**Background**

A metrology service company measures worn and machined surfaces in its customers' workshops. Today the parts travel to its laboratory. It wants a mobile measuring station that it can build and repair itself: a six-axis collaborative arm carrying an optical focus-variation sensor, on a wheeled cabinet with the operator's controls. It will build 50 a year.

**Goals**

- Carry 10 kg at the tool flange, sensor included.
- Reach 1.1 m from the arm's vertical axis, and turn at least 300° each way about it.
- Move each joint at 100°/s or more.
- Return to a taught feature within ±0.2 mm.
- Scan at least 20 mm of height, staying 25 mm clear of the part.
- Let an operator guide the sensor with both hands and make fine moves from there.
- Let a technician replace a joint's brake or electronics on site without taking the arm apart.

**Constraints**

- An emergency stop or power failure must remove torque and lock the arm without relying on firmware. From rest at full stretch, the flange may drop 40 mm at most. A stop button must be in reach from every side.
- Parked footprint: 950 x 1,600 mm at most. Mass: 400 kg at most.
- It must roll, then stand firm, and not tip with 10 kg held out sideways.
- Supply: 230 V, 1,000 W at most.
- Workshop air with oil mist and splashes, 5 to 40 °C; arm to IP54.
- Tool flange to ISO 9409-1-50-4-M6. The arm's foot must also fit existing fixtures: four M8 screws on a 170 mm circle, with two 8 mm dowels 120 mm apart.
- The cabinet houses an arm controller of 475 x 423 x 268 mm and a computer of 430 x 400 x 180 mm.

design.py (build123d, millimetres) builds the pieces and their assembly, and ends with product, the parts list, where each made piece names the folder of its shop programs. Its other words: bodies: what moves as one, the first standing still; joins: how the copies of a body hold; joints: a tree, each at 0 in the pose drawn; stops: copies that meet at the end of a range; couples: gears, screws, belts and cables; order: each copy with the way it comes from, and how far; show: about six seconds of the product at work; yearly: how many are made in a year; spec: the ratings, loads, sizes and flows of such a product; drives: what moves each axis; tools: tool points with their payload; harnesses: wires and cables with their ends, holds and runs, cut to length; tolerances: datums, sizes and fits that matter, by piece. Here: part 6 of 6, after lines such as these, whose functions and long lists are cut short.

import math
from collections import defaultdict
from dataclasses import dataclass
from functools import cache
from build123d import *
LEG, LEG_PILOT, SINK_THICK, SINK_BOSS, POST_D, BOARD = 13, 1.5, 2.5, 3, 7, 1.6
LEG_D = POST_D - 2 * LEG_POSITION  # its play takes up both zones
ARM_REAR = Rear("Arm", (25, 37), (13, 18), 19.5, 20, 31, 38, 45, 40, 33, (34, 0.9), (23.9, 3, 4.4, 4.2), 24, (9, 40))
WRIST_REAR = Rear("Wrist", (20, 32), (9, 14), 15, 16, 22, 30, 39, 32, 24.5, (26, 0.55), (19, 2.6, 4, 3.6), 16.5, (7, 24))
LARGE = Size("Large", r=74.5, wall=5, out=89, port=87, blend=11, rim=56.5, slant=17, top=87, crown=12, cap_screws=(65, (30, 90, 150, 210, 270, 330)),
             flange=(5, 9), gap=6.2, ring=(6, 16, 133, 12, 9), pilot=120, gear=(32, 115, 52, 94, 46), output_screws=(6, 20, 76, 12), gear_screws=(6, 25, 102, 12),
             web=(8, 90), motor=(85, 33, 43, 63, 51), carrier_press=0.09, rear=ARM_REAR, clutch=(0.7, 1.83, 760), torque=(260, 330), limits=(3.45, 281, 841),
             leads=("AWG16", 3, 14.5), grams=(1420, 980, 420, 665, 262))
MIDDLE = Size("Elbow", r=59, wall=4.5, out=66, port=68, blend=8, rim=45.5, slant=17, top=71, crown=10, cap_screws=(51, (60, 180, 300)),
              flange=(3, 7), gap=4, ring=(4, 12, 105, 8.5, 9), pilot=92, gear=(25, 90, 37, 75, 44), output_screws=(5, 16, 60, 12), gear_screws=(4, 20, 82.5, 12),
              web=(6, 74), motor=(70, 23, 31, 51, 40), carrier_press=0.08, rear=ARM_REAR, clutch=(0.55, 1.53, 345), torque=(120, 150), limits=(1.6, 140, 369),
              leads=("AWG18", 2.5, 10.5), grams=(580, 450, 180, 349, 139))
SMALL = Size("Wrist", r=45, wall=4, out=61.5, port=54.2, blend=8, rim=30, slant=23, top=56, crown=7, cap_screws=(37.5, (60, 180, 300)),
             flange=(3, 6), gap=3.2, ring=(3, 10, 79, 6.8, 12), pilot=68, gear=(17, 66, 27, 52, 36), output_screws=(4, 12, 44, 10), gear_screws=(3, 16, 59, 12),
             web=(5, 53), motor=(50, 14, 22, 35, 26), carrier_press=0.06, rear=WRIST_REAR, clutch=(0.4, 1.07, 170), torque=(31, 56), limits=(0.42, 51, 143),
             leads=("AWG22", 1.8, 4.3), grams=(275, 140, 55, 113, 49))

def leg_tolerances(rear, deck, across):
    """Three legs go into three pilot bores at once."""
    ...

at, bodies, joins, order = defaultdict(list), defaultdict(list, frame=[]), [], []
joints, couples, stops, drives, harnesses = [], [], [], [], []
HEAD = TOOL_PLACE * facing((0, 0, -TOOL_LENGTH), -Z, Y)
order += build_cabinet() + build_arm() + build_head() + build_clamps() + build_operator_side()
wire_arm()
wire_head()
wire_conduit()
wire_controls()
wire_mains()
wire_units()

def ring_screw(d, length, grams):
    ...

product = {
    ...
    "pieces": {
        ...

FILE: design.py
        "Cap screw M3x50": {"bought": "ISO4762 M3x50"},
        "Cap screw M5x16": {"bought": "ISO4762 M5x16"},
        "Hexagon screw M4x12": ring_screw(4, 12, 2),
        "Cap screw M4x20": {"bought": "ISO4762 M4x20"},
        "Cap screw M3x20": {"bought": "ISO4762 M3x20"},
        "Cap screw M3x45": {"bought": "ISO4762 M3x45"},
        "Cap screw M4x12": {"bought": "ISO4762 M4x12"},
        "Hexagon screw M3x10": ring_screw(3, 10, 0.9),
        "Alignment screw M3x12": {"bought": "ISO4026 M3x12"},
        "Dowel 8x20": {"bought": "ISO2338 8x20"},
        "Dowel 4x8": {"bought": "ISO2338 4x8"},
        "Dowel 4x6": {"bought": "ISO2338 4x6"},
        "Cap screw M3x8": {"bought": "ISO4762 M3x8"},
        "Cap screw M2.5x14": {"bought": "ISO4762 M2.5x14"},
        "Cap screw M4x16": {"bought": "ISO4762 M4x16"},
        "Set screw M4x8": {"bought": "ISO4026 M4x8"},
        "Set screw M3x8": {"bought": "ISO4026 M3x8"},
        "Dowel 6x14": {"bought": "ISO2338 6x14"},
        "Dowel 5x28": {"bought": "ISO2338 5x28"},
        "Button screw M3x8": {"bought": "ISO7380 M3x8"},
        "Button screw M5x14": {"bought": "ISO7380 M5x14", "finish": "blackened steel"},
        "Button screw M5x16": {"bought": "ISO7380 M5x16", "finish": "blackened steel"},
        "Cap screw M5x12": {"bought": "ISO4762 M5x12"},
    },
    "bodies": dict(bodies),
    "joins": joins,
    "joints": joints,
    "stops": stops,
    "couples": couples,
    "drives": drives,
    "tools": [{"on": "Tool flange-1", "at": HEAD.position, "payload_kg": 10}],  # all that the flange may carry: the head counts toward it
    "tolerances": {**{f"{j.name} motor cup": leg_tolerances(j.rear, j.deck, POST_D) for j in (LARGE, MIDDLE, SMALL)},
                   **{f"{rear.name} heat sink plate": leg_tolerances(rear, 0, LEG_D) for rear in (ARM_REAR, WRIST_REAR)}},
    "harnesses": harnesses,
    "order": order,
    "show": [{"move": {"base": 14, "shoulder": -45, "elbow": -25, "wrist 1": 20, "wrist 2": 14}, "seconds": 1.3}, {"light": True, "seconds": 0.2},
             {"move": {"focus": -12}, "seconds": 0.4}, {"move": {"focus": 12}, "seconds": 0.8, "steady": True},
             {"move": {"base": -50, "shoulder": -100, "elbow": -85, "wrist 1": 15, "wrist 2": 50, "wrist 3": 25, "focus": -12}, "seconds": 1.4},
             {"move": {"focus": 12}, "seconds": 0.8, "steady": True},
             {"move": {"base": 0, "shoulder": 0, "elbow": 0, "wrist 1": 0, "wrist 2": 0, "wrist 3": 0, "focus": 0}, "seconds": 1.9}],
    "spec": {"grams": 28900 + 6000 + 275000, "volts": 230, "watts": 1000, "mates": [["Tool flange-1", "PCD 50"], ["Foot-1", "PCD 170"]]},
}
